**Hand-over after the customer visit: air cylinder for welding fixtures**

The customer builds and refits welding fixtures for its own group of car-body plants. It needs a double-acting pneumatic clamp cylinder that closes the clamp arm on the panels and opens it again. It orders 4,000 a year on a framework contract, at a middle price. Existing fixtures stay, so the cylinder must drop into them.

**Work**
- Stroke 100 mm. Net push 884 N along the rod at 0.5 MPa.
- Filtered air without oil, up to 1.0 MPa. Each cylinder is proof-tested at 1.5 MPa.
- Clamping and opening speeds set separately, from 50 to 500 mm/s. Settings must not drift.
- The arm must not slam at the open end.

**What it fits**
- Fixture lug and clamp arm: each 16.5 mm thick with a round end 30 mm wide, on a 12 mm pin.
- With the clamp open, the two pins are 97 mm apart along the line of thrust, which runs 35 mm above the fixture pin. The body rocks up to 15 degrees each way.
- R 1/4 fittings to ISO 7-1. Fixtures are left- and right-handed, so air may come from above or from either side.
- Some stations bolt a limit-switch base to the front of the body: four M5 on a 28 mm square, centred on the rod.
- "Clamped" and "released" signals, 24 V DC, on M12 plugs with coding A. Each signal point must be adjustable over at least 70 mm of the stroke.

**Room and mass**
- With the clamp open, at most 320 mm long overall.
- At most 70 mm wide, and 55 mm above the line of thrust, fittings and leads excepted.
- At most 2.1 kg.

**Surroundings**
- Weld spatter lands on everything, and the welding current makes strong magnetic fields.
- Line staff have hand tools only, and change a cylinder between shifts.

**Design reasoning**

**Design decisions**

**1. Bore and loads**

With a tenth allowed for friction, 884 N at 0.5 MPa needs 884 / (0.5 × 0.9) = 1,964 mm², which is a 50 mm bore. A 40 mm bore gives 565 N. A 63 mm bore with a 4 mm wall is 71 mm across, over the width limit.

At 1.0 MPa the push is 1,963 N. A 20 mm rod leaves 1,649 mm² for the pull, which only opens the arm.

The fixture adds a second load. The arm pushes back along the line between the pins, and the rod runs 35 mm above the fixture pin. At full reach the pins are 197 mm apart along the rod, so the side load at the arm pin is 1,963 × 35 / 197 = 349 N. If the arm jams at the start of the stroke, with 97 mm between the pins, it is 708 N, and each pin carries 2,087 N. The side load bends the rod and loads its guides.

**2. Hanging the body on a pin only 97 mm from the arm**

A fork at the rear is the usual mount, but a 100 mm stroke can't fit between pins 97 mm apart. Trunnions in line with the rod would miss the fixture pin by 35 mm. So the fork hangs under the rod cover and the tube runs out behind it.

The ears are 38 mm over all with a 16.6 mm gap. Below the cover's ring the gap runs right through, so the lug can rock 30 degrees each way. Two oil-filled bronze bushes, 12 x 15 x 10, carry the pin: 2,087 / (2 × 10 × 12) = 8.7 MPa.

**3. Closing the tube, and lining up the ports**

Tie rods would leave gaps that collect spatter and would take up room beside the tube where switches slide. Both covers screw into the tube instead, on M52 x 1 spigots. Tightening to 80 N m puts about 80 / (0.2 × 0.052) = 7.7 kN on 4.3 mm of thread: roughly 22 MPa in shear. Proof pressure pulls with only 3.3 kN. An arm jammed at the start, at 1.0 MPa, also bends the front seam with about 52 N m: 2.2 + 4 × 52 / 56 = 5.9 kN, so the joint stays shut.

A thread stops at any angle, but the ports and switch seats must line up. Each thread is timed to its shoulder within 0.03 mm, and a stainless shim in the rear seam takes up the rest. A change of 0.01 mm turns the head cover 3.6 degrees, so the nearest grade brings it within 2 degrees.

The tube is aluminium 6063-T6, 58 mm outside. Its wall is thinnest under pressure at the O-ring seats, where the hoop stress at 1.5 MPa is 1.5 × 53 / (2 × 2.5) = 16 MPa. Aluminium also lets a magnet be sensed through the wall, which plain steel would not.

**4. Rod and piston under a side load**

The rod is C45, ground and hard chromed. At the front of its bush the moment is 349 N × 183 mm = 64 N m, or 81 MPa in the 20 mm section. With the arm jammed at the start, the 13.8 mm neck behind the thread sees up to 708 N × 39.5 mm / 258 mm³ = 108 MPa. Normalised C45 yields at about 305 MPa, so neither load alone bends it for good. Fatigue at the neck, with its notch and the thread's preload, must be worked out before release. A wrapped bronze bush 15 mm long guides the rod, and an acetal ring guides the piston.

A nut behind the piston would use length. Here the piston pushes on a shoulder of the rod and is swaged into two grooves. The pull of 1,649 N bears on about 82 mm² of groove wall: 20 MPa.

The front of the piston lands on a raised hub 36 mm across, so the thin flange ahead of the magnet touches nothing. A bronze coil scrapes spatter off the rod ahead of the lip seal.

**5. Speed settings that stay put**

Flow-control fittings would stand out in the spatter and get knocked. One sunk needle in each cover does the work, and both throttle the exhaust. In front, supply air lifts a lip seal on the rod; at the rear it opens a check valve. The front needle therefore sets clamping and the rear one opening.

Each needle has four turns, 2 mm in all. The first two open about 2 mm² for fine setting, and the rest reach about 12 mm². At 500 mm/s the opening stroke sends air through at 1,963 × 500 / 12 = 82 m/s. An O-ring's friction holds the setting, and a retaining ring keeps the needle captive.

Each cover has ports on top and on both sides, joined inside by 5 mm galleries through the port floors. Four ports are plugged. The threads are Rp 1/4, the parallel ISO 7-1 partner of an R 1/4 fitting.

**6. A soft stop at the open end**

Rubber bumpers would take length and wear. Instead the rod's 16 mm tail enters a lip seal in the head cover about 10 mm before the end. The trapped air leaves past a third needle.

The closing end has no cushion, since the arm normally meets the panel first.

**7. Signals beside a weld gun**

Bands round the tube lose their angle whenever they are loosened. A 7 mm switch rod beside the tube keeps it, and each signal point can move over about 81 mm of the stroke while the other switch stays at its end. The switches lie to the side of this rod, which keeps them low. They are bought weld-field-resistant types in stainless shields.

The rod can move to any of three pairs of seats, next to whichever port is in use, but only the top pair keeps within the width limit.

**8. The arm end**

A forged C45 knuckle screws onto the rod's M16 x 1.5 thread against a shoulder. A brass-tipped set screw locks it at whatever angle it comes tight. The rod has no key, so the knuckle turns to suit the arm. Plain 12 mm pins with washers and split pins come out with pliers.

**Making, at 4,000 a year**

- Rod cover: A356, gravity die-cast, then machined. Ears, bosses and ring on one piece would waste much of a solid block, and the volume pays for a die.
- Tube: drawn 6063-T6, turned, honed and hard anodised.
- Head cover and piston: 6061-T6, turned from bar. They are round, so a die saves little.
- Piston rod: C45 bar, turned, ground and chromed.
- Knuckle: C45, drop-forged, with eyes, bores and threads machined.
- Pins: C45 bar, cross-drilled, hardened and ground.
- Needles, switch rod and spacers: free-cutting steel bar.
- Switch brackets: sawn 6061-T6 extrusion. Switch holders: stamped 304 sheet.
- Shim: laser-cut 304 foil, in grades from 0.15 to 0.45 mm.
- Bought: seals, bushes, magnet, check valve, plugs, fasteners and switches.

**Assembly**

1. Press the bushes and check seal into the rod cover. Add rod seal, scraper, gasket, needle and plugs.
2. Push the piston over its O-ring onto the rod, swage it, and add magnet, seal and guide ring.
3. Slide the rod through the cover, with a sleeve over its thread and flats.
4. Screw the tube on to 80 N m with thread lock.
5. Fit out the head cover. Run it home on a master shim, read the angle, choose the grade and tighten to 80 N m.
6. Test for leaks at 1.5 MPa.
7. Fit knuckle, set screw and pins, then the switch rod with its switches.

**Leads and service**

Each switch lead is about 5 mm thick and ends in a moulded M12 plug. Two air lines go to the top ports. Switches, knuckle and pins can be changed in the fixture. Piston and tube seals are a bench job because of the thread lock, and a new head cover needs its shim chosen again.

**Check against the brief**

- Push 884 N at 0.5 MPa: **missed in a fixture**, by estimate, and most at full reach. The figure holds for a load along the rod. At full reach the pin offset puts about 800 N on the bush and 620 N on the guide ring. At a friction of 0.1 that costs 142 N more and leaves about 740 N. Air at 0.6 MPa restores it, but the brief counts at 0.5 MPa, so before release the bore must grow to 55 mm (1,963 × 884 / 740 = 2,345 mm²). With the same walls the rod cover then grows from 60 to 65 mm across and must be relieved to clear the fixture pin's washers, and the loads, about a fifth higher, and the mass must be worked out again. The model still has the 50 mm bore and the 60 mm rod cover, without that relief. To be tested.
- Stroke: met, 100.5 mm nominal, 100 to 101 mm with its tolerance.
- 1.0 MPa working, 1.5 MPa proof: to be tested on each cylinder; the tube's 16 MPa is low against the 170 MPa at which 6063-T6 yields.
- Air without oil: the rod bush is greased and the pivot bushes are oil-filled; seal wear in dry air is to be tested.
- 50 to 500 mm/s, and drift of the settings: to be tested.
- Soft open end: to be tested with a real arm.
- Lugs, pins, pin spacing and 15 degree swing: met, with 16.6 mm gaps for 16.5 mm, 12 mm pins 97 mm apart, and room for 30 degrees.
- Air fittings, and M5 pattern for the limit-switch base: met.
- Signals: M12 plugs as asked; adjustment met, about 81 mm of the stroke for each with the other switch at its end. Immunity to the weld field is to be tested.
- Length: met, 178 + 97 + 15 = 290 mm.
- Width: met, 60 mm, with the switch rod on its top seats. On side seats the switches stand out past 70 mm, so where that limit holds the rod stays on top, also with air from the side.
- Height above the thrust line: met, about 46 mm.
- Mass: 1.8 to 1.9 kg by estimate, to be weighed.
- Weld spatter: to be tested.
- Change between shifts with hand tools: pliers, a spanner and hexagon keys are enough; the time is to be tested.
- Middle price: not costed; to be done before the die is ordered.

Weak spots: a closing stroke without a panel ends metal on metal, and the 35 mm offset loads both the rod bush and the guide ring, most of all at full reach. Both stay open. The customer must give the arm's mass, so that the blow on piston and rod cover can be worked out; if it is too hard, the front needs a cushion too. The wear of both guides must be worked out for the larger bore.

design.py (build123d, millimetres) builds the pieces and their assembly, and ends with product, the parts list, where each made piece names the folder of its shop programs. Its other words: bodies: what moves as one, the first standing still; joins: how the copies of a body hold; joints: a tree, each at 0 in the pose drawn; holds_by: the pair that keeps a setting, or hand, or load; flexible: thin and springy; stops: copies that meet at the end of a range; cables: drawn only; order: each copy with the way it comes from, and how far; show: about six seconds of the product at work; stands: false if it is held, hung or bolted down; mounted: what a wall, door or bench holds; set: formed after fitting; part_of: the larger machine; in_place: wound, tied or threaded where it sits; yearly: how many are made in a year; spec: the ratings, loads, sizes and flows of such a product; drives: what moves each axis; tools: tool points with their payload. Part 1 of 2:

FILE: design.py
"""Double-acting pneumatic clamp cylinder, 50 mm bore and 100 mm stroke, with a knuckle and two magnetic switches."""

from functools import cache
from math import hypot, pi, radians, sqrt, tan

from build123d import *


# The large pieces are built about the rod's axis, X, with x = 0 over the pivot and the rod retracted.
# Angles round the body count from the top toward -Y.

# Main sizes
BORE, STROKE, ROD_D, PIN_D = 50, 100, 20, 12
PIVOT_DROP, KNUCKLE_X = 35, -97
STROKE_SPARE = 0.5  # the middle of the stroke's tolerance, +1/0
EXTENSION = 20
FORK_W, FORK_GAP, EYE_R = 38, 16.6, 15  # the gap takes a 16.5 clamp arm or lug
AXIS_Z = PIVOT_DROP + EYE_R + 0.1
LEAD_IN = 0.5
ROD_BUSH_PRESS, PIVOT_BUSH_PRESS, CASE_PRESS, CHECK_PRESS = 0.07, 0.05, 0.1, 0.04  # interference; the bushes go in on a mandrel that sizes their bores
WORKING_MPA, MOST_MPA, EFFICIENCY = 0.5, 1.0, 0.9

# Tube, and the M52 x 1 spigots that screw into it
TUBE_D, TUBE_FRONT, HEAD_SHOULDER = 58, 22, 159
SPIGOT_D, SPIGOT_PITCH, SPIGOT_L, SPIGOT_CHAMFER = 52, 1, 9, 0.7
GASKET_BORE, GASKET_CORD, GASKET_ROOT_D, GASKET_GROOVE_W, GASKET_LAND_D, GASKET_LAND_L = 49, 2, 49.8, 2.7, 52.9, 1
TUBE_MOUTH_D, GASKET_SEAT_D, GASKET_SEAT_L, TUBE_THREAD_END, TUBE_LEAD_END = 54.2, 53, 3.5, 9.5, 11
# The shim in the rear seam clocks the head cover. Each of the four threads is timed to its shoulder within 0.03, and the shim,
# in grades of 0.01 (3.6 degrees) from 0.15 to 0.45, takes up their sum: tight at 80 N m, the ports line up within 2 degrees
SHIM, SHIM_BORE, SHIM_D = 0.3, 53.1, 57.6
TUBE_REAR = HEAD_SHOULDER - SHIM
THREAD_START = GASKET_LAND_L + GASKET_GROOVE_W

# Rod cover, as cast
COVER_D, COVER_FACE, COVER_EDGE_R, PARTING_X = 60, 0, 1.8, 3
DRAFT, CORE_DRAFT, STOCK = 1.5, 1.7, 1
PORT_BOSS_X, TOP_BOSS_NOSE_W, TOP_BOSS_W, SIDE_BOSS_TOP = -8, 11.6, 19.6, 10
NOSE_X, NOSE_D, NOSE_ROOT_D = -27, 30, 31
BOSS_X, BOSS_PITCH, BOSS_D, BOSS_DRAFT, BOSS_BLEND, ROOT_BLEND = -23.5, 28, 9.8, 1.2, 2.5, 1.2
EAR_REAR, EAR_KNEE, EAR_DRAFT, EAR_EDGE_R, EAR_BLEND = 19, -40.5, 1, 1.5, 1
WEB_TOE, LUG_X, LUG_Y, LUG_Z, LUG_H = (7, -24.5), -12.5, 22.5, -17.5, 3.4
LABEL_W, LABEL_H, LABEL_Z, LABEL_MARK_Z, LABEL_MARK_D, MARK_D, MARK_DEPTH = 7, 8, 22.3, 24, 3.6, 4.6, 0.3
EJECTOR_MARKS = [(-EYE_R, 13.2, -31), (PORT_BOSS_X, 23, -4)]

# Rod cover, as machined
CHUCK_D, CHUCK_END = 48, -16
BOSS_THREAD, BOSS_THREAD_L, BOSS_DRILL_L = 5, 9, 11.5  # four M5 for a limit switch base
SLOT_ROOF, SLOT_END, SLOT_R, SLOT_THROUGH = -16.5, 20, 5.5, -30  # below the ring the gap runs right through the ears
NOTCH_X, NOTCH_Y, NOTCH_Z, NOTCH_D = 16, 18.5, -21.5, 3.5
MOUTH_D, SCRAPER_GROOVE_D, SCRAPER_X, SCRAPER_GROOVE_W, LAND_D = 22.5, 24.5, -25.8, 1.85, 21
SCRAPER_BORE = 19.7  # free; the rod springs the coil open
SEAL_GROOVE_D, SEAL_X, SEAL_GROOVE_W = 26, -21, 5.5
BUSH_D, BUSH_X, BUSH_L = 23, -14, 15
ROOM_D, ROOM_X = 23.6, 2  # the room round the rod joins the three ports
CHECK_SEAT_X, FRONT_LINK_R = 24.5, 20
CORE_END = 20  # the rest of the bore is drilled
PIVOT_BUSH_D, PIVOT_BUSH_L = 15, 10
FLAT_R, FLAT_END = 28.8, 20.3

# Head cover
REAR_X, REAR_FLAT_X, REAR_FLAT_R, REAR_CHAMFER = 178, 160, 27.3, 0.5
REAR_RECESS_D, REAR_RECESS_L = 20, 1
RELIEF_D, RELIEF_L = 42, 0.8  # lets air behind the retracted piston
POCKET_D, POCKET_FLOOR, CUSHION_SEAT_END = 18, 167, 157
CUSHION_ANGLE, BYPASS_D = -45, 2
CHECK_D, CHECK_L, CHECK_X = 6, 8, 151.2

# The cushion seal and the check seal are lip rings in steel cases
CASE_SECTION, CASE_L, CASE_WALL = 4, 6, 0.8

PORT_D, PORT_PITCH, PORT_DRILL, PORT_THREAD_L, PORT_L, PORT_MOUTH_D = 13.157, 1.337, 11.5, 12, 14.2, 15
PORT_ANGLES, FRONT_PORT_X, REAR_PORT_X = (0, 90, -90), 3, 169.5
PLUG_L, PLUG_KEY, FRONT_PLUG_R, REAR_PLUG_R = 9, 6, 29.6, 29.2

# The air leaves each port through its floor, clear of the thread and the fitting; a link leads to the speed needle
GALLERY_D, GALLERY_SHIFT, GALLERY_AIM, LINK_D, LINK_R = 5, 2, 7, 4.5, 17

# Needle valves; the stations of the bore are radii from the rod's axis
NEEDLE_ANGLE, FRONT_NEEDLE_X, REAR_NEEDLE_X = 45, 11.5, 164.5
NEEDLE_MOUTH_D, NEEDLE_MOUTH_R, NEEDLE_KEY = 8, 28.5, 2.5
RING_T, RING_GROOVE_D, RING_GROOVE_W, RING_GROOVE_R = 0.8, 8.4, 0.9, 26.6  # for a retaining ring to DIN 472, 8 x 0.8
NEEDLE_BORE, NEEDLE_LEAD_D, NEEDLE_LEAD_ANGLE, NEEDLE_REAM_END, NEEDLE_BORE_DRILL, NEEDLE_FLOOR = 7, 7.7, 30, 22.6, 6.8, 22.1
NEEDLE_THREAD, NEEDLE_PITCH, NEEDLE_TAP_END, SEAT_D, SEAT_R = 6, 0.5, 16.5, 4, 14
# Four turns: the taper meters 0 to 2 mm2 in the first two, and the last two open 12 mm2, for 500 mm/s
NEEDLE_TRAVEL, NEEDLE_CONE, NEEDLE_TAPER_L = 2, 10, 1
NEEDLE_LIFTS = (1, 1.25, 0.5)  # as set: front speed, rear speed, cushion
NEEDLE_POINT_D, NEEDLE_STEM_D, NEEDLE_STEM_Z, NEEDLE_THREAD_Z, NEEDLE_NECK_D, NEEDLE_NECK_W = 4.2, 3.2, 0.8, 3.3, 5.2, 0.9
NEEDLE_HEAD_D, NEEDLE_COLLAR_D, NEEDLE_LAND, NEEDLE_GROOVE_D, NEEDLE_GROOVE_W, NEEDLE_CORD = 6.9, 6.6, 0.6, 5.35, 1.3, 1
NEEDLE_COLLAR_BEVEL = 0.2  # keeps the collar off the bore's floor, so that the taper seats first
NEEDLE_SOCKET_L, NEEDLE_PILOT_D, NEEDLE_PILOT_L = 2, 2.55, 2.3
RING_R = RING_GROOVE_R + RING_GROOVE_W - RING_T
NEEDLE_TOP = RING_R - NEEDLE_TRAVEL - SEAT_R
NEEDLE_GROOVE_Z = NEEDLE_TOP - NEEDLE_LAND - NEEDLE_GROOVE_W
NEEDLE_HEAD_Z = NEEDLE_GROOVE_Z - NEEDLE_LAND

# Piston rod
ROD_PLAY = 0.08  # half of it is taken up by the chrome
ROD_TIP, ROD_SHOULDER, ROD_TAIL = -76, -57.5, 165
ROD_THREAD, ROD_PITCH, ROD_NECK_D, ROD_NECK_W = 16, 1.5, 13.8, 2.5
ROD_FLATS, ROD_FLATS_X, ROD_FLATS_L = 17, -51, 14
TAIL_D, TAIL_STEP, NOSE_TAPER_L, NOSE_TIP_D = 16, 6, 3, 14.4  # the step is the piston's shoulder, and lies inside it
SWAGE_DEPTH, SWAGE_W, SWAGE_MARK_OUT, SWAGE_MARK_W = 0.8, 3, 2.5, 2.4
ROD_GASKET_BORE, ROD_GASKET_CORD, ROD_GASKET_ROOT_D, ROD_GASKET_X, ROD_GASKET_GROOVE_W = 13, 1.5, 13.5, 9.5, 2

# Piston; a groove is its start from the front face, its width and its root
PISTON_D = 49.5
STOP_D, STOP_H = 36, 0.3  # the raised hub meets the rod cover, and the magnet's flange stays clear
MAGNET_GROOVE, SEAL_GROOVE, WEAR_GROOVE = (2, 5, 38), (8.7, 3.3, 41), (13.3, 4.2, 47)
PISTON_X = TUBE_FRONT + SPIGOT_L + STROKE + STROKE_SPARE
HEAD_FACE = HEAD_SHOULDER - SPIGOT_L
PISTON_L = HEAD_FACE - PISTON_X

# Knuckle, about its pin
KNUCKLE_L, HUB_D, FORGE_DRAFT, FORGE_STOCK, FORGE_BLEND = 45, 30, 5, 1.8, 1.5
ARM_OUT, ARM_IN, ARM_H, ARM_EDGE_R, CROTCH_X, BLOCK_END = 18.2, 9.6, 26.6, 2, 20.5, 39.5
PAD_X, PAD_W, TOP_PAD_L, SIDE_PAD_H = 31, 13, 28, 30
SOCKET_D, LOCK_D, LOCK_PITCH, LOCK_L = 20, 6, 1, 10

# Pins, washers and split pins
PIN_L, PIN_PLAY, PIN_CHAMFER, COTTER_D, COTTER_Y = 53, 0.06, 0.7, 3.2, 23.3
WASHER_BORE, WASHER_D, WASHER_T, WASHER_Y = 13, 24, 2.5, 19.1
COTTER_LEG_L, COTTER_SPREAD, COTTER_SPLAY = 14.3, 76, 12
COTTER_ROOT, COTTER_KNEE_R, COTTER_WRAP = Vector(0.6, 0, -4), PIN_D / 2 + 1.1, 115

# Switch rod, and its three pairs of seats
RAIL_D, RAIL_ANGLE, RAIL_FRONT, RAIL_REAR = 7, NEEDLE_ANGLE / 2, 16.5, 163  # a fitting with a 17 hexagon turns in the port beside it
RAIL_OVERHANG, RAIL_CHAMFER, RAIL_FLATS, RAIL_FLAT_IN, RAIL_HOLE = 3.5, 0.8, 5.6, 4, 4.5
RAIL_SEAT_D, RAIL_SEAT_R, RAIL_TAP_L, RAIL_DRILL_L, SPACER_D, SPACER_L = 7, 27.7, 6, 7.2, 6.5, 3.5
RAIL_R = RAIL_SEAT_R + SPACER_L + RAIL_FLATS / 2
M4, M4_CLEAR, M4_HEAD, M2_5 = 4, 4.3, 7, 2.5
TAP_DRILL = {M4: 3.3, BOSS_THREAD: 4.2}

# Switch fittings, about the switch rod: the switch lies toward +Y and its lead leaves toward +X
FRONT_SWITCH_X, REAR_SWITCH_X, SWITCH_TILT = 36.5, 141.5, 8
BRACKET_L, BRACKET_TOP, BRACKET_SIDE, BRACKET_PLAY = 16, 9.5, 6, 0.3
CLAMP_FACE, CLAMP_ANGLE, CLAMP_PITCH, CLAMP_SCREW_L = 8.6, 7, 8.4, 8
SHEET, BEND_R, HOLDER_EDGE, HOLDER_TONGUE_R, HOLDER_HEM, HOLDER_ARM_TOP = 1.2, 1.2, -3, 4.8, -1, 3
FOOT_Z, FOOT_W, FOOT_END = -4.5, 7, 14.2
COLLAR_H = 1
SWITCH_NOSE, SWITCH_STEP, SWITCH_TAIL, SWITCH_W = -18.5, -11.2, 11.5, 7
SWITCH_BOTTOM, SWITCH_LUG_TOP, SWITCH_TOP, SHIELD = -6.5, 3, 8.5, 0.5
SWITCH_SCREW = (-15, 11.5)
LEAD_D, LEAD_EXIT = 4.8, (SWITCH_TAIL, 10.5, 3.5)

CONNECTOR_L, CONNECTOR_NUT_D, CONNECTOR_NUT_L, CONNECTOR_THREAD, CONNECTOR_THREAD_L = 45, 14.5, 8, 12, 8
CONNECTOR_SPOTS = [(130, 80), (110, 52)]

UP = (Align.CENTER, Align.CENTER, Align.MIN)
DOWN = (Align.CENTER, Align.CENTER, Align.MAX)
FROM_CORNER = (Align.MIN, Align.MIN, Align.MIN)
DRILL_POINT = 0.3  # of the diameter, at 118 degrees


def slope(degrees):
    return tan(radians(degrees))


def outline(points, plane=Plane.XY):
    """A closed polygon; a third number rounds that corner."""
    if sum(a[0] * b[1] - b[0] * a[1] for a, b in zip(points, [*points[1:], points[0]])) < 0:
        points = points[::-1]
    with BuildSketch(plane) as sketch:
        Polygon(*[p[:2] for p in points], align=None)
        for u, v, radius in (p for p in points if len(p) == 3):
            fillet(sketch.vertices().sort_by_distance((u, v, 0))[0], radius)
    return sketch.sketch


def about_x(stations):
    """The half section through stations (x, diameter), to be revolved about X."""
    return outline([(x, d / 2, *radius) for x, d, *radius in stations])


def about_z(stations):
    """The half section through stations (z, diameter), to be revolved about Z."""
    return outline([(d / 2, z, *radius) for z, d, *radius in stations], Plane.XZ)


def groove(start, width, land_d, root_d):
    return [(start, land_d), (start, root_d), (start + width, root_d), (start + width, land_d)]


def spoke(x, angle, r=0):
    """A place round the body, with its Z pointing away from the rod."""
    return Pos(x, 0, 0) * Rot(angle, 0, 0) * Pos(0, 0, r)


def round_tool(stations):
    """The room that a drill or a stepped tool leaves, about Z."""
    with BuildPart() as tool:
        revolve(about_z([(stations[0][0], 0), *stations, *([(stations[-1][0], 0)] if stations[-1][1] else [])]), Axis.Z)
    return tool.part


def blind_hole(d, depth):
    return round_tool([(0, d), (-depth, d), (-depth - DRILL_POINT * d, 0)])


def tapped_hole(d, thread_l, drill_l):
    core = TAP_DRILL[d]
    return round_tool([(0, d + 0.6), (-0.3, d), (-thread_l, d), (-thread_l, core), (-drill_l, core), (-drill_l - DRILL_POINT * core, 0)])


def fork_hole(d):
    """Through both ears of a fork, along Y, with a lead-in at each end."""
    half = [(FORK_W / 2 + LEAD_IN, d + 4 * LEAD_IN), (FORK_W / 2 - LEAD_IN, d)]
    return Rot(90, 0, 0) * round_tool([*half, *[(-z, across) for z, across in reversed(half)]])


def port_hole():
    mouth = (PORT_MOUTH_D - PORT_D) / 2
    return round_tool([(0.2, PORT_MOUTH_D + 0.4), (-mouth, PORT_D), (-PORT_THREAD_L, PORT_D), (-PORT_THREAD_L, PORT_DRILL), (-PORT_L, PORT_DRILL)])


NEEDLE_LEAD_END = RING_GROOVE_R - (NEEDLE_LEAD_D - NEEDLE_BORE) / 2 / slope(NEEDLE_LEAD_ANGLE)
NEEDLE_THREAD_TOP = NEEDLE_FLOOR - DRILL_POINT * (NEEDLE_BORE_DRILL - NEEDLE_THREAD)
SEAT_END = POCKET_D / 2 - 1


def needle_hole():
    """Mouth, ring groove, lead-in, the seal's reamed bore, thread, chamber and reamed seat. The seal passes mouth and groove without touching."""
    core, rim = NEEDLE_THREAD - NEEDLE_PITCH, COVER_D / 2
    return round_tool([(rim, NEEDLE_MOUTH_D + 2 * (rim - NEEDLE_MOUTH_R)), (NEEDLE_MOUTH_R, NEEDLE_MOUTH_D),
                       *groove(RING_GROOVE_R + RING_GROOVE_W, -RING_GROOVE_W, NEEDLE_MOUTH_D, RING_GROOVE_D)[:3], (RING_GROOVE_R, NEEDLE_LEAD_D),
                       (NEEDLE_LEAD_END, NEEDLE_BORE), (NEEDLE_REAM_END, NEEDLE_BORE), (NEEDLE_REAM_END, NEEDLE_BORE_DRILL), (NEEDLE_FLOOR, NEEDLE_BORE_DRILL),
                       (NEEDLE_THREAD_TOP, NEEDLE_THREAD), (NEEDLE_TAP_END, NEEDLE_THREAD), (NEEDLE_TAP_END, core), (SEAT_R, core), (SEAT_R, SEAT_D), (SEAT_END, SEAT_D)])


def rail_seat():
    floor = RAIL_SEAT_R - RAIL_DRILL_L
    return round_tool([(COVER_D / 2 + 1, RAIL_SEAT_D), (RAIL_SEAT_R, RAIL_SEAT_D), (RAIL_SEAT_R, M4), (RAIL_SEAT_R - RAIL_TAP_L, M4),
                       (RAIL_SEAT_R - RAIL_TAP_L, TAP_DRILL[M4]), (floor, TAP_DRILL[M4]), (floor - DRILL_POINT * TAP_DRILL[M4], 0)])


def drilling(start, end):
    """From start until its full diameter reaches end, as (start, direction, depth)."""
    return start.position, (end.position - start.position).normalized(), (end.position - start.position).length


def drilled(d, start, way, depth):
    return Plane(start, z_dir=-way) * blind_hole(d, depth)


def gallery(port_x, port_r, angle, end_r):
    """Straight on from a port's floor."""
    return spoke(port_x + GALLERY_SHIFT, angle, port_r) * blind_hole(GALLERY_D, port_r - end_r)


def cover_holes(port_x, port_r, needle_x, rail_x):
    """What both covers have cut into them: three ports, the speed needle's bore and three seats for the switch rod."""
    return [*[spoke(port_x, a, port_r) * port_hole() for a in PORT_ANGLES],
            *[spoke(rail_x, a + RAIL_ANGLE) * rail_seat() for a in PORT_ANGLES],
            spoke(needle_x, NEEDLE_ANGLE) * needle_hole()]


def spigot(shoulder, way, shim=0):
    """Stations from a cover's shoulder over the land, the gasket groove and the thread to the spigot's face."""
    return [(shoulder + way * s, d) for s, d in [(0, GASKET_LAND_D), *groove(shim + GASKET_LAND_L, GASKET_GROOVE_W, GASKET_LAND_D, GASKET_ROOT_D)[:3],
                                                  (shim + THREAD_START, SPIGOT_D), (SPIGOT_L - SPIGOT_CHAMFER, SPIGOT_D), (SPIGOT_L, SPIGOT_D - 2 * SPIGOT_CHAMFER)]]


def case_seat(face, floor, shaft_d):
    """Stations of the seat for a lip ring's case, from its lead-in to its floor."""
    d = shaft_d + 2 * CASE_SECTION
    return [(face, d + 0.6), (face + (0.3 if floor > face else -0.3), d), (floor, d)]


# ---------------------------------------------------------------- rod cover

def cover_rim(x):
    return COVER_D - 2 * abs(x - PARTING_X) * slope(DRAFT)


def cover_ring():
    """The drafted ring, with the three port bosses on its front."""
    front, back, far = PORT_BOSS_X, TUBE_FRONT + STOCK, COVER_D / 2 + 3
    nose, waist = TOP_BOSS_NOSE_W / 2, TOP_BOSS_W / 2
    half = [(front, nose, 2.2), (front + waist - nose - 0.6, waist - 0.6, 3), (COVER_FACE, waist, 2), (COVER_FACE, far), (back + 1, far)]
    with BuildPart() as ring:
        extrude(outline([*half, *[(x, -y, *r) for x, y, *r in reversed(half)]]), amount=far, both=True)
        extrude(outline([(front, -far), (front, SIDE_BOSS_TOP - 2.8, 7), (COVER_FACE, SIDE_BOSS_TOP, 1.5), (COVER_FACE, SIDE_BOSS_TOP + 3),
                         (COVER_FACE + 1, SIDE_BOSS_TOP + 3), (COVER_FACE + 1, -far)], Plane.XZ), amount=far, both=True)
        revolve(about_x([(front - 1, 0), *[(x, cover_rim(x)) for x in (front - 1, PARTING_X, back)], (back, 0)]), Axis.X, mode=Mode.INTERSECT)
        rim = ring.faces().filter_by(GeomType.CONE).sort_by(Axis.X)[0]
        fillet([e for e in rim.edges() if e.bounding_box().max.X < COVER_FACE + 0.1], COVER_EDGE_R)
    return ring.part


def cover_nose():
    """The nose with its four screw bosses."""
    front = Plane.YZ.offset(BOSS_X)
    with BuildPart() as nose:
        with BuildSketch(front) as section:
            Circle(NOSE_ROOT_D / 2)
            for angle in (45, -45):
                SlotCenterToCenter(BOSS_PITCH * sqrt(2), BOSS_D, rotation=angle)
            fillet([v for v in section.vertices() if abs(hypot(v.X, v.Y) - NOSE_ROOT_D / 2) < 0.05 and abs(v.Y) > 1], BOSS_BLEND)
        extrude(amount=PARTING_X - STOCK - BOSS_X, dir=(1, 0, 0))
        draft([f for f in nose.faces() if abs(f.normal_at().X) < 0.5], front, -BOSS_DRAFT)
    return nose.part


def cover_ears():
    """Both ears as one block."""
    top, half = -BOSS_PITCH / 2, FORK_W / 2
    sides = [(x, half - abs(x - PARTING_X) * slope(EAR_DRAFT)) for x in (-EYE_R - 1, PARTING_X, EAR_REAR + 1)]
    with BuildPart() as ears:
        with BuildSketch(Plane.XZ):
            with BuildLine():
                eye = CenterArc((0, -PIVOT_DROP), EYE_R, 180, 88)
                Polyline(eye @ 1, (PARTING_X, -PIVOT_DROP - EYE_R - 0.1), (EAR_REAR, EAR_KNEE), (EAR_REAR, top), (-EYE_R, top), eye @ 0)
            make_face()
        extrude(amount=FORK_W, both=True)
        extrude(outline([*sides, *[(x, -y) for x, y in reversed(sides)]]), amount=COVER_D, both=True, mode=Mode.INTERSECT)
        fillet([e for e in ears.edges() if abs(e.center().Y) > half - 1 and abs(e.center().X - PARTING_X) > 0.01 and e.center().Z < top - 1], EAR_EDGE_R)
    return ears.part


def slot_core():
    """The die's blade between the ears."""
    with BuildPart() as blade:
        with BuildSketch(Plane.YZ.offset(BOSS_X - 1)):
            with Locations((0, SLOT_ROOF - STOCK)):
                RectangleRounded(FORK_GAP - 2 * STOCK, PIVOT_DROP + 10, 3, align=(Align.CENTER, Align.MAX))
        extrude(amount=EAR_REAR + 0.4 - BOSS_X + 1, taper=DRAFT)
    return blade.part


def bore_core():
    """The core pin, which draws out through the nose."""
    front, d = NOSE_X - STOCK, LAND_D - 2 * STOCK
    return about_x([(front, 0), (front, d), (CORE_END, d - 2 * slope(CORE_DRAFT) * (CORE_END - front), 5), (CORE_END, 0)])


@cache
def cover_casting():
    """The rod cover as it leaves the die, which opens along the rod."""
    back, centre = TUBE_FRONT + SPIGOT_L + STOCK, BOSS_PITCH / 2
    web = [(centre + 2.5, -centre - 3.5), WEB_TOE, (0, WEB_TOE[1])]
    with BuildPart() as casting:
        add(cover_ring())
        add(cover_nose())
        fillet(casting.edges(Select.NEW), ROOT_BLEND)
        add(cover_ears())
        fillet(casting.edges(Select.NEW), EAR_BLEND)
        # webs from the lower bosses to the ears, and a lug beside each
        with BuildSketch(Plane.YZ.offset(BOSS_X)):
            Polygon(*[(-y, z) for y, z in web[:2]], *reversed(web[:2]), (0, 0), align=None)
        extrude(amount=-EYE_R - BOSS_X + 1, dir=(1, 0, 0), taper=-BOSS_DRAFT)
        with BuildSketch(Plane((PORT_BOSS_X + 2, 0, LUG_Z), x_dir=(0, 1, 0), z_dir=(-1, 0, 0))):
            RectangleRounded(2 * LUG_Y, LUG_H + 0.6, 1.4)
        extrude(amount=PORT_BOSS_X + 2 - LUG_X, taper=3)
        # stock for the nose and the spigot
        revolve(about_x([(NOSE_X - STOCK, 0), (NOSE_X - STOCK, NOSE_D + 0.6), (BOSS_X, NOSE_D + 0.85), (BOSS_X, 0)]), Axis.X)
        revolve(about_x([(TUBE_FRONT, 0), (TUBE_FRONT, SPIGOT_D + 2 * STOCK + 0.6), (back, SPIGOT_D + 2 * STOCK), (back, 0)]), Axis.X)
        revolve(bore_core(), Axis.X, mode=Mode.SUBTRACT)
        add(slot_core(), mode=Mode.SUBTRACT)
        # the label's recess and the ejector marks
        with BuildSketch(Plane.YZ.offset(PORT_BOSS_X)):
            with Locations((0, LABEL_Z)):
                RectangleRounded(LABEL_W, LABEL_H, 1)
        for x, y, z in EJECTOR_MARKS:
            with BuildSketch(Plane.YZ.offset(x)):
                with Locations((y, z), (-y, z)):
                    Circle(MARK_D / 2)
        with BuildSketch(Plane.YZ.offset(PORT_BOSS_X + MARK_DEPTH)):
            with Locations((0, LABEL_MARK_Z)):
                Circle(LABEL_MARK_D / 2)
        extrude(amount=MARK_DEPTH, taper=10, mode=Mode.SUBTRACT)
    return casting.part


COVER_NOSE = [(NOSE_X, NOSE_D - 2), (NOSE_X + 1, NOSE_D), (BOSS_X, NOSE_D), (BOSS_X, CHUCK_D), (CHUCK_END, CHUCK_D)]
COVER_MOUTH = [(NOSE_X, MOUTH_D + 0.6), (NOSE_X + 0.3, MOUTH_D), (SCRAPER_X, MOUTH_D), (SCRAPER_X, SCRAPER_GROOVE_D),
               (SCRAPER_X + SCRAPER_GROOVE_W, SCRAPER_GROOVE_D), (SCRAPER_X + SCRAPER_GROOVE_W, LAND_D)]
COVER_SEAT = [(BUSH_X, LAND_D), (BUSH_X, BUSH_D), (ROOM_X - 1, BUSH_D), (ROOM_X, ROOM_D), (CHECK_SEAT_X, ROOM_D), *reversed(case_seat(TUBE_FRONT + SPIGOT_L, CHECK_SEAT_X, ROD_D))]
FRONT_LINK = drilling(spoke(TUBE_FRONT + SPIGOT_L, NEEDLE_ANGLE, FRONT_LINK_R), spoke(FRONT_NEEDLE_X, NEEDLE_ANGLE, NEEDLE_TAP_END))


def make_rod_cover():
    """Air comes in past the check seal, and goes out through the link and the speed needle."""
    far, face = COVER_D + 2, TUBE_FRONT + SPIGOT_L
    with BuildPart() as cover:
        add(cover_casting())
        # turned: the nose and the chucking diameter, the spigot, and the bore with its grooves
        revolve(about_x([(NOSE_X - 2, 0), (NOSE_X, 0), *COVER_NOSE, (CHUCK_END, far), (NOSE_X - 2, far)]), Axis.X, mode=Mode.SUBTRACT)
        revolve(about_x([(TUBE_FRONT, far), *spigot(TUBE_FRONT, 1), (face, 0), (face + 2, 0), (face + 2, far)]), Axis.X, mode=Mode.SUBTRACT)
        revolve(about_x([(NOSE_X, 0), *COVER_MOUTH, *groove(SEAL_X, SEAL_GROOVE_W, LAND_D, SEAL_GROOVE_D), *COVER_SEAT, (face, 0)]), Axis.X, mode=Mode.SUBTRACT)
        # the fork and the seats of its bushes
        with BuildSketch(Plane.XY.offset(SLOT_ROOF)):
            with Locations((SLOT_END, 0)):
                RectangleRounded(COVER_D, FORK_GAP, SLOT_R, align=(Align.MAX, Align.CENTER))
        extrude(amount=-COVER_D, mode=Mode.SUBTRACT)
        with Locations((0, 0, SLOT_THROUGH)):
            Box(COVER_D, FORK_GAP, COVER_D, align=DOWN, mode=Mode.SUBTRACT)
        add(Pos(0, 0, -PIVOT_DROP) * fork_hole(PIVOT_BUSH_D), mode=Mode.SUBTRACT)
        with Locations(*[Pos(NOTCH_X, 0, NOTCH_Z) * Rot(a, 0, 0) * Pos(0, 0, NOTCH_Y) for a in PORT_ANGLES[1:]]):
            Cylinder(NOTCH_D / 2, EYE_R, align=UP, mode=Mode.SUBTRACT)
        # the flat round the needle, the tapped bosses and the air ways
        with Locations(spoke(FLAT_END, NEEDLE_ANGLE, FLAT_R)):
            Box(FLAT_END - COVER_FACE + 1, 20, 3, align=(Align.MAX, Align.CENTER, Align.MIN), mode=Mode.SUBTRACT)
        with Locations(Plane((BOSS_X, 0, 0), x_dir=(0, 1, 0), z_dir=(-1, 0, 0))), GridLocations(BOSS_PITCH, BOSS_PITCH, 2, 2):
            add(tapped_hole(BOSS_THREAD, BOSS_THREAD_L, BOSS_DRILL_L), mode=Mode.SUBTRACT)
        add(cover_holes(FRONT_PORT_X, COVER_D / 2, FRONT_NEEDLE_X, RAIL_FRONT), mode=Mode.SUBTRACT)
        add([gallery(FRONT_PORT_X, COVER_D / 2, a, ROD_D / 2) for a in PORT_ANGLES], mode=Mode.SUBTRACT)
        start, way, depth = FRONT_LINK
        add(drilled(LINK_D, start - way, way, depth + 1), mode=Mode.SUBTRACT)
    return cover.part


# ---------------------------------------------------------------- tube and head cover

TUBE_MOUTH = [(0, TUBE_MOUTH_D), (GASKET_LAND_L, GASKET_SEAT_D), (GASKET_SEAT_L, GASKET_SEAT_D), (GASKET_SEAT_L, SPIGOT_D), (TUBE_THREAD_END, SPIGOT_D),
              (TUBE_THREAD_END, SPIGOT_D - SPIGOT_PITCH), (TUBE_LEAD_END, BORE)]


def make_tube():
    end = [(0.3, TUBE_D), (0, TUBE_D - 0.6), *TUBE_MOUTH]
    with BuildPart() as tube:
        revolve(about_x([*[(TUBE_FRONT + s, d) for s, d in end], *[(TUBE_REAR - s, d) for s, d in reversed(end)]]), Axis.X)
    return tube.part


def make_shim():
    with BuildPart() as shim:
        with BuildSketch():
            Circle(SHIM_D / 2)
            Circle(SHIM_BORE / 2, mode=Mode.SUBTRACT)
        extrude(amount=SHIM)
    return shim.part


RELIEF_X, GALLERY_X = HEAD_FACE + RELIEF_L, REAR_PORT_X + GALLERY_SHIFT
HEAD_POCKET = [(HEAD_FACE, RELIEF_D), (RELIEF_X, RELIEF_D - 2 * RELIEF_L), *case_seat(RELIEF_X, CUSHION_SEAT_END, TAIL_D), (CUSHION_SEAT_END, POCKET_D), (POCKET_FLOOR, POCKET_D)]
BYPASS = drilling(spoke(RELIEF_X, CUSHION_ANGLE, LINK_R), spoke(REAR_NEEDLE_X, CUSHION_ANGLE, LINK_R))
REAR_LINK = drilling(spoke(RELIEF_X, NEEDLE_ANGLE, LINK_R), spoke(GALLERY_X + GALLERY_D / 2 - 0.5, NEEDLE_ANGLE, LINK_R))
CROSS_GALLERY = drilling(spoke(GALLERY_X, PORT_ANGLES[2], REAR_FLAT_R - GALLERY_AIM), spoke(GALLERY_X, NEEDLE_ANGLE, LINK_R))
HEAD_GALLERIES = {PORT_ANGLES[0]: -GALLERY_D / 2, PORT_ANGLES[1]: 1}  # the radius at which each ends
CHECK_SEAT_L = CHECK_X + CHECK_L - RELIEF_X


def make_head_cover():
    """Air comes in through the check valve, and goes out through the pocket and the speed needle."""
    with BuildPart() as head:
        revolve(about_x([(POCKET_FLOOR, 0), *reversed(HEAD_POCKET), *reversed(spigot(HEAD_SHOULDER, -1, SHIM)), (HEAD_SHOULDER, TUBE_D - 0.6), (HEAD_SHOULDER + 0.3, TUBE_D),
                         (REAR_X - REAR_CHAMFER, TUBE_D), (REAR_X, TUBE_D - 2 * REAR_CHAMFER), (REAR_X, REAR_RECESS_D),
                         (REAR_X - REAR_RECESS_L, REAR_RECESS_D), (REAR_X - REAR_RECESS_L, 0)]), Axis.X)
        with Locations(*[spoke(REAR_FLAT_X, a, REAR_FLAT_R) for a in PORT_ANGLES]):
            Box(REAR_X - HEAD_SHOULDER, 24, 3, align=(Align.MIN, Align.CENTER, Align.MIN), mode=Mode.SUBTRACT)
        add(cover_holes(REAR_PORT_X, REAR_FLAT_R, REAR_NEEDLE_X, RAIL_REAR), mode=Mode.SUBTRACT)
        # behind the pocket the near port's gallery meets the top port's, and that crosses the far port's on its way to the link
        add([gallery(REAR_PORT_X, REAR_FLAT_R, a, end) for a, end in HEAD_GALLERIES.items()], mode=Mode.SUBTRACT)
        add(drilled(GALLERY_D, *CROSS_GALLERY), mode=Mode.SUBTRACT)
        # the link passes through the speed needle's chamber, and the check valve is pressed into its mouth
        add(drilled(LINK_D, *REAR_LINK), mode=Mode.SUBTRACT)
        add(Plane(REAR_LINK[0], z_dir=-REAR_LINK[1]) * round_tool([(0, CHECK_D + 0.6), (-0.3, CHECK_D), (-CHECK_SEAT_L, CHECK_D), (-CHECK_SEAT_L - DRILL_POINT * CHECK_D, 0)]),
            mode=Mode.SUBTRACT)
        # the cushion needle lets the trapped air from the piston's side into the pocket
        add(spoke(REAR_NEEDLE_X, CUSHION_ANGLE) * needle_hole(), mode=Mode.SUBTRACT)
        add(drilled(BYPASS_D, *BYPASS), mode=Mode.SUBTRACT)
    return head.part


NEEDLE_TAPER = [(-NEEDLE_TAPER_L, SEAT_D - 2 * NEEDLE_TAPER_L * slope(NEEDLE_CONE)), ((NEEDLE_POINT_D - SEAT_D) / 2 / slope(NEEDLE_CONE), NEEDLE_POINT_D)]
NEEDLE_THREAD_TIP = [(NEEDLE_THREAD_Z, NEEDLE_THREAD - 0.7), (NEEDLE_THREAD_Z + 0.35, NEEDLE_THREAD)]
NEEDLE_COLLAR = [(NEEDLE_HEAD_Z, NEEDLE_THREAD), (NEEDLE_HEAD_Z + NEEDLE_COLLAR_BEVEL, NEEDLE_COLLAR_D)]


def make_needle():
    """Its origin is where the taper meets the seat's edge. The stem is waisted, so that the air passes round it."""
    with BuildPart() as needle:
        revolve(about_z([(-NEEDLE_TAPER_L, 0), *NEEDLE_TAPER, *groove(NEEDLE_STEM_Z, NEEDLE_THREAD_Z - NEEDLE_STEM_Z, NEEDLE_POINT_D, NEEDLE_STEM_D)[:3], *NEEDLE_THREAD_TIP,
                         *groove(NEEDLE_HEAD_Z - NEEDLE_NECK_W, NEEDLE_NECK_W, NEEDLE_THREAD, NEEDLE_NECK_D)[:3], *NEEDLE_COLLAR,
                         *groove(NEEDLE_GROOVE_Z, NEEDLE_GROOVE_W, NEEDLE_COLLAR_D, NEEDLE_GROOVE_D)[:3], (NEEDLE_GROOVE_Z + NEEDLE_GROOVE_W, NEEDLE_HEAD_D),
                         (NEEDLE_TOP - 0.1, NEEDLE_HEAD_D), (NEEDLE_TOP, NEEDLE_HEAD_D - 0.2), (NEEDLE_TOP, 0)]), Axis.Z)
        with BuildSketch(Plane.XY.offset(NEEDLE_TOP)):
            RegularPolygon(NEEDLE_KEY / 2, 6, major_radius=False)
        extrude(amount=-NEEDLE_SOCKET_L, mode=Mode.SUBTRACT)
        add(Pos(0, 0, NEEDLE_TOP) * blind_hole(NEEDLE_PILOT_D, NEEDLE_PILOT_L), mode=Mode.SUBTRACT)
    return needle.part


# ---------------------------------------------------------------- rod, piston and knuckle

# Grooves in the rod: start, width, land and root
ROD_GROOVES = [(PISTON_X, SWAGE_W, ROD_D - ROD_PLAY, ROD_D - 2 * SWAGE_DEPTH),
               (PISTON_X + ROD_GASKET_X, ROD_GASKET_GROOVE_W, TAIL_D - ROD_PLAY, ROD_GASKET_ROOT_D),
               (HEAD_FACE - SWAGE_W, SWAGE_W, TAIL_D - ROD_PLAY, TAIL_D - 2 * SWAGE_DEPTH)]
STEP_X = PISTON_X + TAIL_STEP


def make_piston_rod():
    d, tail, neck = ROD_D - ROD_PLAY, TAIL_D - ROD_PLAY, ROD_SHOULDER - ROD_NECK_W
    with BuildPart() as rod:
        revolve(about_x([(ROD_TIP, 0), (ROD_TIP, ROD_THREAD - 2.2), (ROD_TIP + 1.1, ROD_THREAD), (neck, ROD_THREAD), (neck, ROD_NECK_D), (ROD_SHOULDER, ROD_NECK_D),
                         (ROD_SHOULDER, ROD_D - 1.4), (ROD_SHOULDER + 2, d), *groove(*ROD_GROOVES[0]), (STEP_X - 0.3, d), (STEP_X, d - 0.6), (STEP_X, tail),
                         *groove(*ROD_GROOVES[1]), *groove(*ROD_GROOVES[2]), (ROD_TAIL - NOSE_TAPER_L, tail), (ROD_TAIL, NOSE_TIP_D), (ROD_TAIL, 0)]), Axis.X)
        with Locations(*[spoke(ROD_FLATS_X, a, ROD_FLATS / 2) for a in (90, -90)]):
            Box(ROD_FLATS_L, ROD_D, 3, align=(Align.MIN, Align.CENTER, Align.MIN), mode=Mode.SUBTRACT)
    return rod.part


PISTON_FACE = [(0, STOP_D), (STOP_H, STOP_D + 2 * STOP_H), (STOP_H, PISTON_D - 0.8), (STOP_H + 0.4, PISTON_D)]
PISTON_BORE = [(0, ROD_D + 0.6), (0.3, ROD_D), (TAIL_STEP, ROD_D), (TAIL_STEP, TAIL_D + 0.9), (TAIL_STEP + 0.8, TAIL_D)]


def piston_blank():
    """The piston as turned, from its front face; the step in its bore stops on the rod's shoulder, and leads the gasket in."""
    with BuildPart() as blank:
        revolve(about_x([*reversed(PISTON_BORE), *PISTON_FACE,
                         *[s for x, w, root in (MAGNET_GROOVE, SEAL_GROOVE, WEAR_GROOVE) for s in groove(x, w, PISTON_D, root)],
                         (PISTON_L - 0.4, PISTON_D), (PISTON_L, PISTON_D - 0.8), (PISTON_L, TAIL_D + 0.6), (PISTON_L - 0.3, TAIL_D)]), Axis.X)
    return blank.part


def make_piston():
    """Swaged: a ring punch on each face drives the hub into the rod's two grooves."""
    with BuildPart() as piston:
        add(piston_blank())
        for face, way, bore in ((0, 1, ROD_D), (PISTON_L, -1, TAIL_D)):
            root, mark = bore - 2 * SWAGE_DEPTH, bore + 2 * SWAGE_MARK_OUT
            depth = (bore ** 2 - root ** 2) * SWAGE_W / (2 * mark * SWAGE_MARK_W)
            revolve(about_x([(face, root), (face, bore + 1), (face + way * SWAGE_W, bore + 1), (face + way * SWAGE_W, root)]), Axis.X)
            revolve(about_x([(face, mark - SWAGE_MARK_W), (face, mark + SWAGE_MARK_W), (face + way * depth, mark)]), Axis.X, mode=Mode.SUBTRACT)
    return piston.part


def drafted_slab(y0, y1, reach=60):
    """All between y0 and y1 at the forging's parting, narrowing above and below it."""
    lean = FORK_W / 2 * slope(FORGE_DRAFT)
    with BuildPart() as slab:
        extrude(outline([(y0, 0), (y0 + lean, -FORK_W / 2), (y1 - lean, -FORK_W / 2), (y1, 0), (y1 - lean, FORK_W / 2), (y0 + lean, FORK_W / 2)], Plane.YZ), amount=reach, both=True)
    return slab.part


@cache
def knuckle_forging():
    """Parted at z = 0, with stock on the eyes, the side pads and the hub."""
    wide, lean = FORK_W / 2 + FORGE_STOCK, slope(FORGE_DRAFT)
    half = [(0, ARM_IN), (0, ARM_OUT), (BLOCK_END, ARM_OUT, 7)]
    with BuildPart() as upper:
        extrude(outline([(CROTCH_X, ARM_IN, 3), *half, *[(x, -y, *r) for x, y, *r in reversed(half)], (CROTCH_X, -ARM_IN, 3)]), amount=ARM_H / 2, taper=FORGE_DRAFT)
        fillet([e for e in upper.edges().group_by(Axis.Z)[-1] if e.center().X > 2], ARM_EDGE_R)
        with BuildSketch():
            with Locations((PAD_X, 0)):
                SlotOverall(TOP_PAD_L + lean * FORK_W, PAD_W + lean * FORK_W, rotation=90)
        extrude(amount=FORK_W / 2, taper=FORGE_DRAFT)
        fillet(upper.edges(Select.NEW), ARM_EDGE_R)
    with BuildPart() as eye:
        with Locations(Rot(90, 0, 0)):
            Cylinder(EYE_R, 2 * wide)
        add(drafted_slab(FORK_GAP / 2 - FORGE_STOCK, wide), mode=Mode.INTERSECT)
    with BuildPart() as side_pads:
        waist, tip, high = PAD_W / 2 + 0.4, PAD_W / 2 + 0.4 - lean * SIDE_PAD_H / 2, SIDE_PAD_H / 2
        extrude(outline([(PAD_X - waist, 0), (PAD_X - tip, -high, 5.5), (PAD_X + tip, -high, 5.5), (PAD_X + waist, 0), (PAD_X + tip, high, 5.5), (PAD_X - tip, high, 5.5)], Plane.XZ),
                amount=wide, both=True)
        add(drafted_slab(-wide, wide), mode=Mode.INTERSECT)
    with BuildPart() as hub:
        end = KNUCKLE_L + FORGE_STOCK
        revolve(about_x([(PAD_X, 0), (PAD_X, HUB_D), (end, HUB_D), (end, 0)]), Axis.X)
        extrude(outline([(0, -HUB_D), (end - lean * HUB_D, -HUB_D), (end, 0), (end - lean * HUB_D, HUB_D), (0, HUB_D)], Plane.XZ), amount=HUB_D, both=True, mode=Mode.INTERSECT)
    with BuildPart() as forging:
        add(upper.part)
        for bosses in ([eye.part, eye.part.mirror(Plane.XZ)], [side_pads.part], [hub.part]):
            add([boss.split(Plane.XY) for boss in bosses])
            fillet([e for e in forging.edges(Select.NEW) if e.bounding_box().max.Z > 0.01], FORGE_BLEND)
        mirror(about=Plane.XY)
    return forging.part


def make_knuckle():
    shoulder = ROD_SHOULDER - KNUCKLE_X
    with BuildPart() as knuckle:
        add(knuckle_forging())
        with Locations((KNUCKLE_L, 0, 0)):
            Box(2 * KNUCKLE_L, FORK_W, 2 * FORK_W, align=(Align.MAX, Align.CENTER, Align.CENTER), mode=Mode.INTERSECT)
        Box(2 * EYE_R + 2, FORK_GAP, FORK_W, mode=Mode.SUBTRACT)
        add(fork_hole(PIN_D), mode=Mode.SUBTRACT)
        revolve(about_x([(EYE_R, 0), (EYE_R, ROD_THREAD), (shoulder, ROD_THREAD), (shoulder, SOCKET_D), (KNUCKLE_L - 0.5, SOCKET_D), (KNUCKLE_L, SOCKET_D + 1), (KNUCKLE_L, 0)]),
                Axis.X, mode=Mode.SUBTRACT)
        # a brass-tipped set screw from below locks the thread, at whatever angle the knuckle comes tight
        add(spoke(PAD_X, 180) * round_tool([(FORK_W / 2, LOCK_D + 1), (FORK_W / 2 - 0.5, LOCK_D), (0, LOCK_D)]), mode=Mode.SUBTRACT)
    return knuckle.part


def make_pin():
    d, half = PIN_D - PIN_PLAY, PIN_L / 2
    with BuildPart() as pin:
        with Locations(Rot(90, 0, 0)):
            Cylinder(d / 2, PIN_L)
        chamfer(pin.edges().filter_by(GeomType.CIRCLE), PIN_CHAMFER)
        with Locations((0, COTTER_Y, 0), (0, -COTTER_Y, 0)):
            Cylinder(COTTER_D / 2, PIN_D, mode=Mode.SUBTRACT)
    return pin.part


# ---------------------------------------------------------------- switch fittings

def make_switch_rod():
    with BuildPart() as rail:
        with BuildSketch(Plane.YZ.offset(RAIL_FRONT - RAIL_OVERHANG)):
            Circle(RAIL_D / 2)
        extrude(amount=RAIL_REAR - RAIL_FRONT + 2 * RAIL_OVERHANG)
        chamfer(rail.edges().filter_by(GeomType.CIRCLE), RAIL_CHAMFER)
        with Locations(*[spoke(x, a, RAIL_FLATS / 2) for x in (RAIL_FRONT, RAIL_REAR) for a in (0, 180)]):
            Box(2 * RAIL_FLAT_IN, RAIL_D, 1, align=UP, mode=Mode.SUBTRACT)
        with Locations((RAIL_FRONT, 0, 0), (RAIL_REAR, 0, 0)):
            Cylinder(RAIL_HOLE / 2, RAIL_D, mode=Mode.SUBTRACT)
    return rail.part


def make_spacer():
    with BuildPart() as spacer:
        Cylinder(SPACER_D / 2, SPACER_L, align=UP)
        chamfer(spacer.edges().filter_by(GeomType.CIRCLE), 0.2)
        Hole(M4_CLEAR / 2)
    return spacer.part


def clamp_place(x, r):
    return spoke(x, 90 + CLAMP_ANGLE, r)


def bracket_section():
    """The extruded hook; its clamp screws draw the seat's far side against the switch rod."""
    upper, lower = [(clamp_place(0, CLAMP_FACE) * Pos(0, t, 0)).position for t in (4.5, -3.6)]
    seat = clamp_place(0, BRACKET_PLAY / 2).position
    with BuildSketch() as section:
        add(outline([(BRACKET_SIDE, BRACKET_TOP, 1.5), (-4.5, BRACKET_TOP, 1), (upper.Y, upper.Z, 1), (lower.Y, lower.Z, 0.5), (-2.4, -4.3, 0.5),
                     (-2.4, 0), (2, -1.9), (BRACKET_SIDE, -1.9, 1)]))
        with Locations((seat.Y, seat.Z)):
            Circle((RAIL_D + BRACKET_PLAY) / 2, mode=Mode.SUBTRACT)
    return section.sketch


def make_switch_bracket():
    with BuildPart() as bracket:
        extrude(Plane.YZ * bracket_section(), amount=BRACKET_L / 2, both=True)
        with Locations(*[clamp_place(x, 0) for x in (-CLAMP_PITCH / 2, CLAMP_PITCH / 2)], Location()):
            Cylinder(M4 / 2, BRACKET_TOP + 1, align=UP, mode=Mode.SUBTRACT)
    return bracket.part


def make_switch_holder():
    """A Z of stainless sheet: its flange lies on the bracket, its foot under the switch's lug."""
    inner, outer, half = BRACKET_SIDE, BRACKET_SIDE + SHEET, BRACKET_L / 2
    top, bottom, big = BRACKET_TOP + SHEET, FOOT_Z - SHEET, BEND_R + SHEET
    with BuildPart() as holder:
        extrude(outline([(-HOLDER_TONGUE_R - 1, BRACKET_TOP), (inner, BRACKET_TOP, BEND_R), (inner, bottom, big), (FOOT_END, bottom), (FOOT_END, FOOT_Z),
                         (outer, FOOT_Z, BEND_R), (outer, top, big), (-HOLDER_TONGUE_R - 1, top)], Plane.YZ), amount=-SWITCH_NOSE, both=True)
        extrude(outline([(half, top + 1), (-half, top + 1), (-half, HOLDER_ARM_TOP, 1), (SWITCH_NOSE, HOLDER_ARM_TOP, 1), (SWITCH_NOSE, bottom - 1),
                         (SWITCH_NOSE + FOOT_W, bottom - 1), (SWITCH_NOSE + FOOT_W, HOLDER_HEM, 0.8), (half, HOLDER_HEM, 1)], Plane.XZ),
                amount=2 * FOOT_END, both=True, mode=Mode.INTERSECT)
        with BuildSketch() as plan:
            add(outline([(-half, HOLDER_EDGE, 1.5), (half, HOLDER_EDGE, 1.5), (half, FOOT_END + 1), (SWITCH_NOSE - 1, FOOT_END + 1), (SWITCH_NOSE - 1, inner - 1), (-half, inner - 1)]))
            Circle(HOLDER_TONGUE_R)
        extrude(amount=top + 1, both=True, mode=Mode.INTERSECT)
        with Locations((0, 0, BRACKET_TOP)):
            Cylinder(M4_CLEAR / 2, SHEET, align=UP, mode=Mode.SUBTRACT)
        # a drawn collar gives the switch's screw its thread
        with Locations((*SWITCH_SCREW, FOOT_Z)):
            Cylinder((M2_5 + SHEET) / 2, SHEET + COLLAR_H, align=DOWN)
            Cylinder(M2_5 / 2, SHEET + COLLAR_H, align=DOWN, mode=Mode.SUBTRACT)
    return holder.part


# ---------------------------------------------------------------- bought parts

SWITCH_IN = BRACKET_SIDE + SHEET
SWITCH_OUT = SWITCH_IN + SWITCH_W
SHIELD_TABS = [(SWITCH_STEP, 4.5), (-1.5, 5), (4.5, 7)]


def make_switch():
    """The potted sensor, with its indicator window and the lug for its screw."""
    out, top, lug, bottom = SWITCH_OUT - SHIELD, SWITCH_TOP - SHIELD, SWITCH_LUG_TOP - SHIELD, SWITCH_BOTTOM + SHIELD
    with BuildPart() as switch:
        extrude(outline([(SWITCH_IN, bottom, 2), (out, bottom, 2), (out, top, 0.6), (SWITCH_IN, top, 0.6)], Plane.YZ.offset(SWITCH_STEP)), amount=SWITCH_TAIL - SWITCH_STEP - 0.3)
        extrude(outline([(SWITCH_IN, FOOT_Z, 1.4), (out, FOOT_Z), (out, lug, 0.6), (SWITCH_IN, lug, 0.6)], Plane.YZ.offset(SWITCH_NOSE + SHIELD)), amount=SWITCH_STEP - SWITCH_NOSE)
        with Locations((SWITCH_STEP + 7.1, SWITCH_IN + 3, top)):
            Box(4.4, 4, 0.4, align=UP)
        with Locations(SWITCH_SCREW):
            Hole(M2_5 / 2 + 0.1)
    return switch.part

def make_switch_shield():
    """The switch's stainless spatter shield, folded over it in tabs."""
    out, bottom = SWITCH_OUT - SHIELD, SWITCH_BOTTOM + SHIELD

    def wrap(x, top):
        return outline([(SWITCH_OUT - 4, SWITCH_BOTTOM), (SWITCH_OUT, SWITCH_BOTTOM, 2.5), (SWITCH_OUT, top, 1.1), (SWITCH_IN + 0.3, top), (SWITCH_IN + 0.3, top - SHIELD),
                        (out, top - SHIELD, 0.6), (out, bottom, 2), (SWITCH_OUT - 4, bottom)], Plane.YZ.offset(x))

    with BuildPart() as shield:
        extrude(wrap(SWITCH_STEP, SWITCH_TOP), amount=SWITCH_TAIL - SWITCH_STEP, dir=(1, 0, 0))
        extrude(wrap(SWITCH_NOSE, SWITCH_LUG_TOP), amount=SWITCH_STEP - SWITCH_NOSE, dir=(1, 0, 0))
        with Locations((SWITCH_NOSE, SWITCH_IN, FOOT_Z)):
            Box(SWITCH_STEP - SWITCH_NOSE, SWITCH_W, SWITCH_W, align=(Align.MIN, Align.MIN, Align.MAX), mode=Mode.SUBTRACT)
        for (start, width), (end, _) in zip(SHIELD_TABS, SHIELD_TABS[1:]):
            with Locations((start + width, SWITCH_IN, SWITCH_TOP - 1.3)):
                Box(end - start - width, SWITCH_W, 2, align=FROM_CORNER, mode=Mode.SUBTRACT)
        with Locations((SWITCH_STEP - 1.2, SWITCH_IN, SWITCH_LUG_TOP - 3.5)):
            Box(1.2, SWITCH_W, 4, align=FROM_CORNER, mode=Mode.SUBTRACT)
        # two more tabs are folded over the nose and the step
        extrude(outline([(SWITCH_IN + 0.6, SWITCH_LUG_TOP), (out, SWITCH_LUG_TOP), (out, FOOT_Z + 1, 1), (SWITCH_IN + 2.4, FOOT_Z + 1, 1), (SWITCH_IN + 2.4, FOOT_Z + 3.5),
                         (SWITCH_IN + 0.6, FOOT_Z + 3.5, 0.8)], Plane.YZ.offset(SWITCH_NOSE)), amount=SHIELD, dir=(1, 0, 0))
        with Locations((SWITCH_STEP, SWITCH_IN + 0.3, SWITCH_TOP)):
            Box(SHIELD, SWITCH_W - 1.4, SWITCH_TOP - SWITCH_LUG_TOP - 0.5, align=(Align.MAX, Align.MIN, Align.MAX))
        with Locations((*SWITCH_SCREW, SWITCH_LUG_TOP)):
            Cylinder(M2_5 / 2 + 0.1, 1, align=DOWN, mode=Mode.SUBTRACT)
    return shield.part


def make_connector():
    """M12 plug to IEC 61076-2-101, with four pins and the key of coding A; its origin is where the lead enters."""
    collar = CONNECTOR_L - CONNECTOR_THREAD_L
    nut, mouth = collar - CONNECTOR_NUT_L, 8.4
    with BuildPart() as connector:
        revolve(about_x([(0, 0), (0, LEAD_D + 2), (11, 9), (13, CONNECTOR_THREAD, 1.5), (nut, CONNECTOR_THREAD), (nut, CONNECTOR_NUT_D, 0.6), (collar, CONNECTOR_NUT_D, 0.6),
                         (collar, CONNECTOR_THREAD), (CONNECTOR_L, CONNECTOR_THREAD, 0.5), (CONNECTOR_L, mouth), (collar, mouth), (collar, 0)]), Axis.X)
        with BuildSketch(Plane.YZ.offset(collar)):
            with PolarLocations(2.5, 4, start_angle=45):
                Circle(0.5)
            with Locations((0, mouth / 2)):
                Rectangle(1.4, 2)
        extrude(amount=CONNECTOR_THREAD_L - 2)
    return connector.part


def make_cap_screw(d, length):
    """ISO 4762."""
    head, key = {M4: (M4_HEAD, 3), M2_5: (4.5, 2)}[d]
    with BuildPart() as screw:
        revolve(about_z([(-length, 0), (-length, 0.77 * d), (0.12 * d - length, d), (0, d), (0, head), (0.9 * d, head), (d, 0.9 * head), (d, 0)]), Axis.Z)
        with BuildSketch(Plane.XY.offset(d)):
            RegularPolygon(key / 2, 6, major_radius=False)
        extrude(amount=-0.55 * d, mode=Mode.SUBTRACT)
    return screw.part


def make_port_plug():
    with BuildPart() as plug:
        revolve(about_z([(-PLUG_L, 0), (-PLUG_L, PORT_D - 2), (1 - PLUG_L, PORT_D), (-0.8, PORT_D), (0, PORT_D - 1.6), (0, 0)]), Axis.Z)
        with BuildSketch():
            RegularPolygon(PLUG_KEY / 2, 6, major_radius=False, rotation=30)
        extrude(amount=-5, mode=Mode.SUBTRACT)
        Cone(PLUG_KEY / 2 - 0.2, PLUG_KEY / 2 + 0.7, 0.6, align=DOWN, mode=Mode.SUBTRACT)
    return plug.part


def make_set_screw():
    """Its origin is the face of its brass tip."""
    with BuildPart() as screw:
        revolve(about_z([(0, 0), (0, 4), (1, 4), (1, LOCK_D - 1.2), (1.6, LOCK_D), (LOCK_L - 0.6, LOCK_D), (LOCK_L, LOCK_D - 1.2), (LOCK_L, 0)]), Axis.Z)
        with BuildSketch(Plane.XY.offset(LOCK_L)):
            RegularPolygon(LOCK_D / 4, 6, major_radius=False)
        extrude(amount=-3.5, mode=Mode.SUBTRACT)
    return screw.part


def make_retainer():
    """DIN 472, as it lies in its groove; the key passes between its lugs."""
    with BuildPart() as ring:
        with BuildSketch():
            Circle(RING_GROOVE_D / 2)
            with Locations((0.2, 0)):
                Circle(RING_GROOVE_D / 2 - 0.9, mode=Mode.SUBTRACT)
            with PolarLocations(3, 2, start_angle=-28, angular_range=112):
                Circle(1.05)
                Circle(0.5, mode=Mode.SUBTRACT)
            Rectangle(RING_GROOVE_D, 1.2, align=(Align.MIN, Align.CENTER), mode=Mode.SUBTRACT)
        extrude(amount=RING_T)
    return ring.part


def make_check_valve():
    d, bore = CHECK_D + CHECK_PRESS, CHECK_D - 1.6
    with BuildPart() as valve:
        revolve(about_x([(2, 0), (2, bore), (0, bore), (0, d), (CHECK_L - 0.6, d), (CHECK_L, d - 0.4), (CHECK_L, bore - 1), (CHECK_L - 2, bore - 1), (CHECK_L - 2, 0)]), Axis.X)
    return valve.part


def cotter(leg):
    """A split pin to ISO 1234, with its legs bent along leg; its origin is on the axis of the pin that it holds."""
    with BuildPart() as split_pin:
        with BuildSketch(Plane.XY.offset(COTTER_ROOT.Z)):
            with Locations((COTTER_ROOT.X, 0)):
                RectangleRounded(1.1, 1.8, 0.5)
        sweep(path=leg)
        mirror(about=Plane.YZ)
        Cylinder(COTTER_D / 2 - 0.15, PIN_D + 1.2)
        with Locations(Pos(0, 0, PIN_D / 2 + 2.5) * Rot(90, 0, 0)):
            Torus(1.8, 0.8)
    return split_pin.part


def make_split_pin():
    """On the near side the legs are spread, and splayed away from the washer."""
    knee = Vector(COTTER_ROOT.X, 0, -COTTER_KNEE_R)
    with BuildLine() as leg:
        FilletPolyline(COTTER_ROOT, knee, knee + Vector(0, 0, -COTTER_LEG_L).rotate(Axis.Y, -COTTER_SPREAD).rotate(Axis.Z, COTTER_SPLAY), radius=1.5)
    return cotter(leg.wire())


def make_wrapped_split_pin():
    """On the far side the legs are bent round the pin."""
    with BuildLine() as leg:
        shank = Line(COTTER_ROOT, (COTTER_ROOT.X, 0, 1.2 - COTTER_KNEE_R))
        knee = TangentArc(shank @ 1, Vector(0, 0, -COTTER_KNEE_R).rotate(Axis.Y, -15), tangent=shank % 1)
        TangentArc(knee @ 1, Vector(0, 0, -COTTER_KNEE_R).rotate(Axis.Y, -COTTER_WRAP), tangent=knee % 1)
    return cotter(leg.wire())


def make_ring(bore, outside, length, edge=0):
    """A plain ring on z = 0: a bush or a washer."""
    with BuildPart() as ring:
        Cylinder(outside / 2, length, align=UP)
        if edge:
            chamfer(ring.edges().filter_by(GeomType.CIRCLE), edge)
        Hole(bore / 2)
    return ring.part
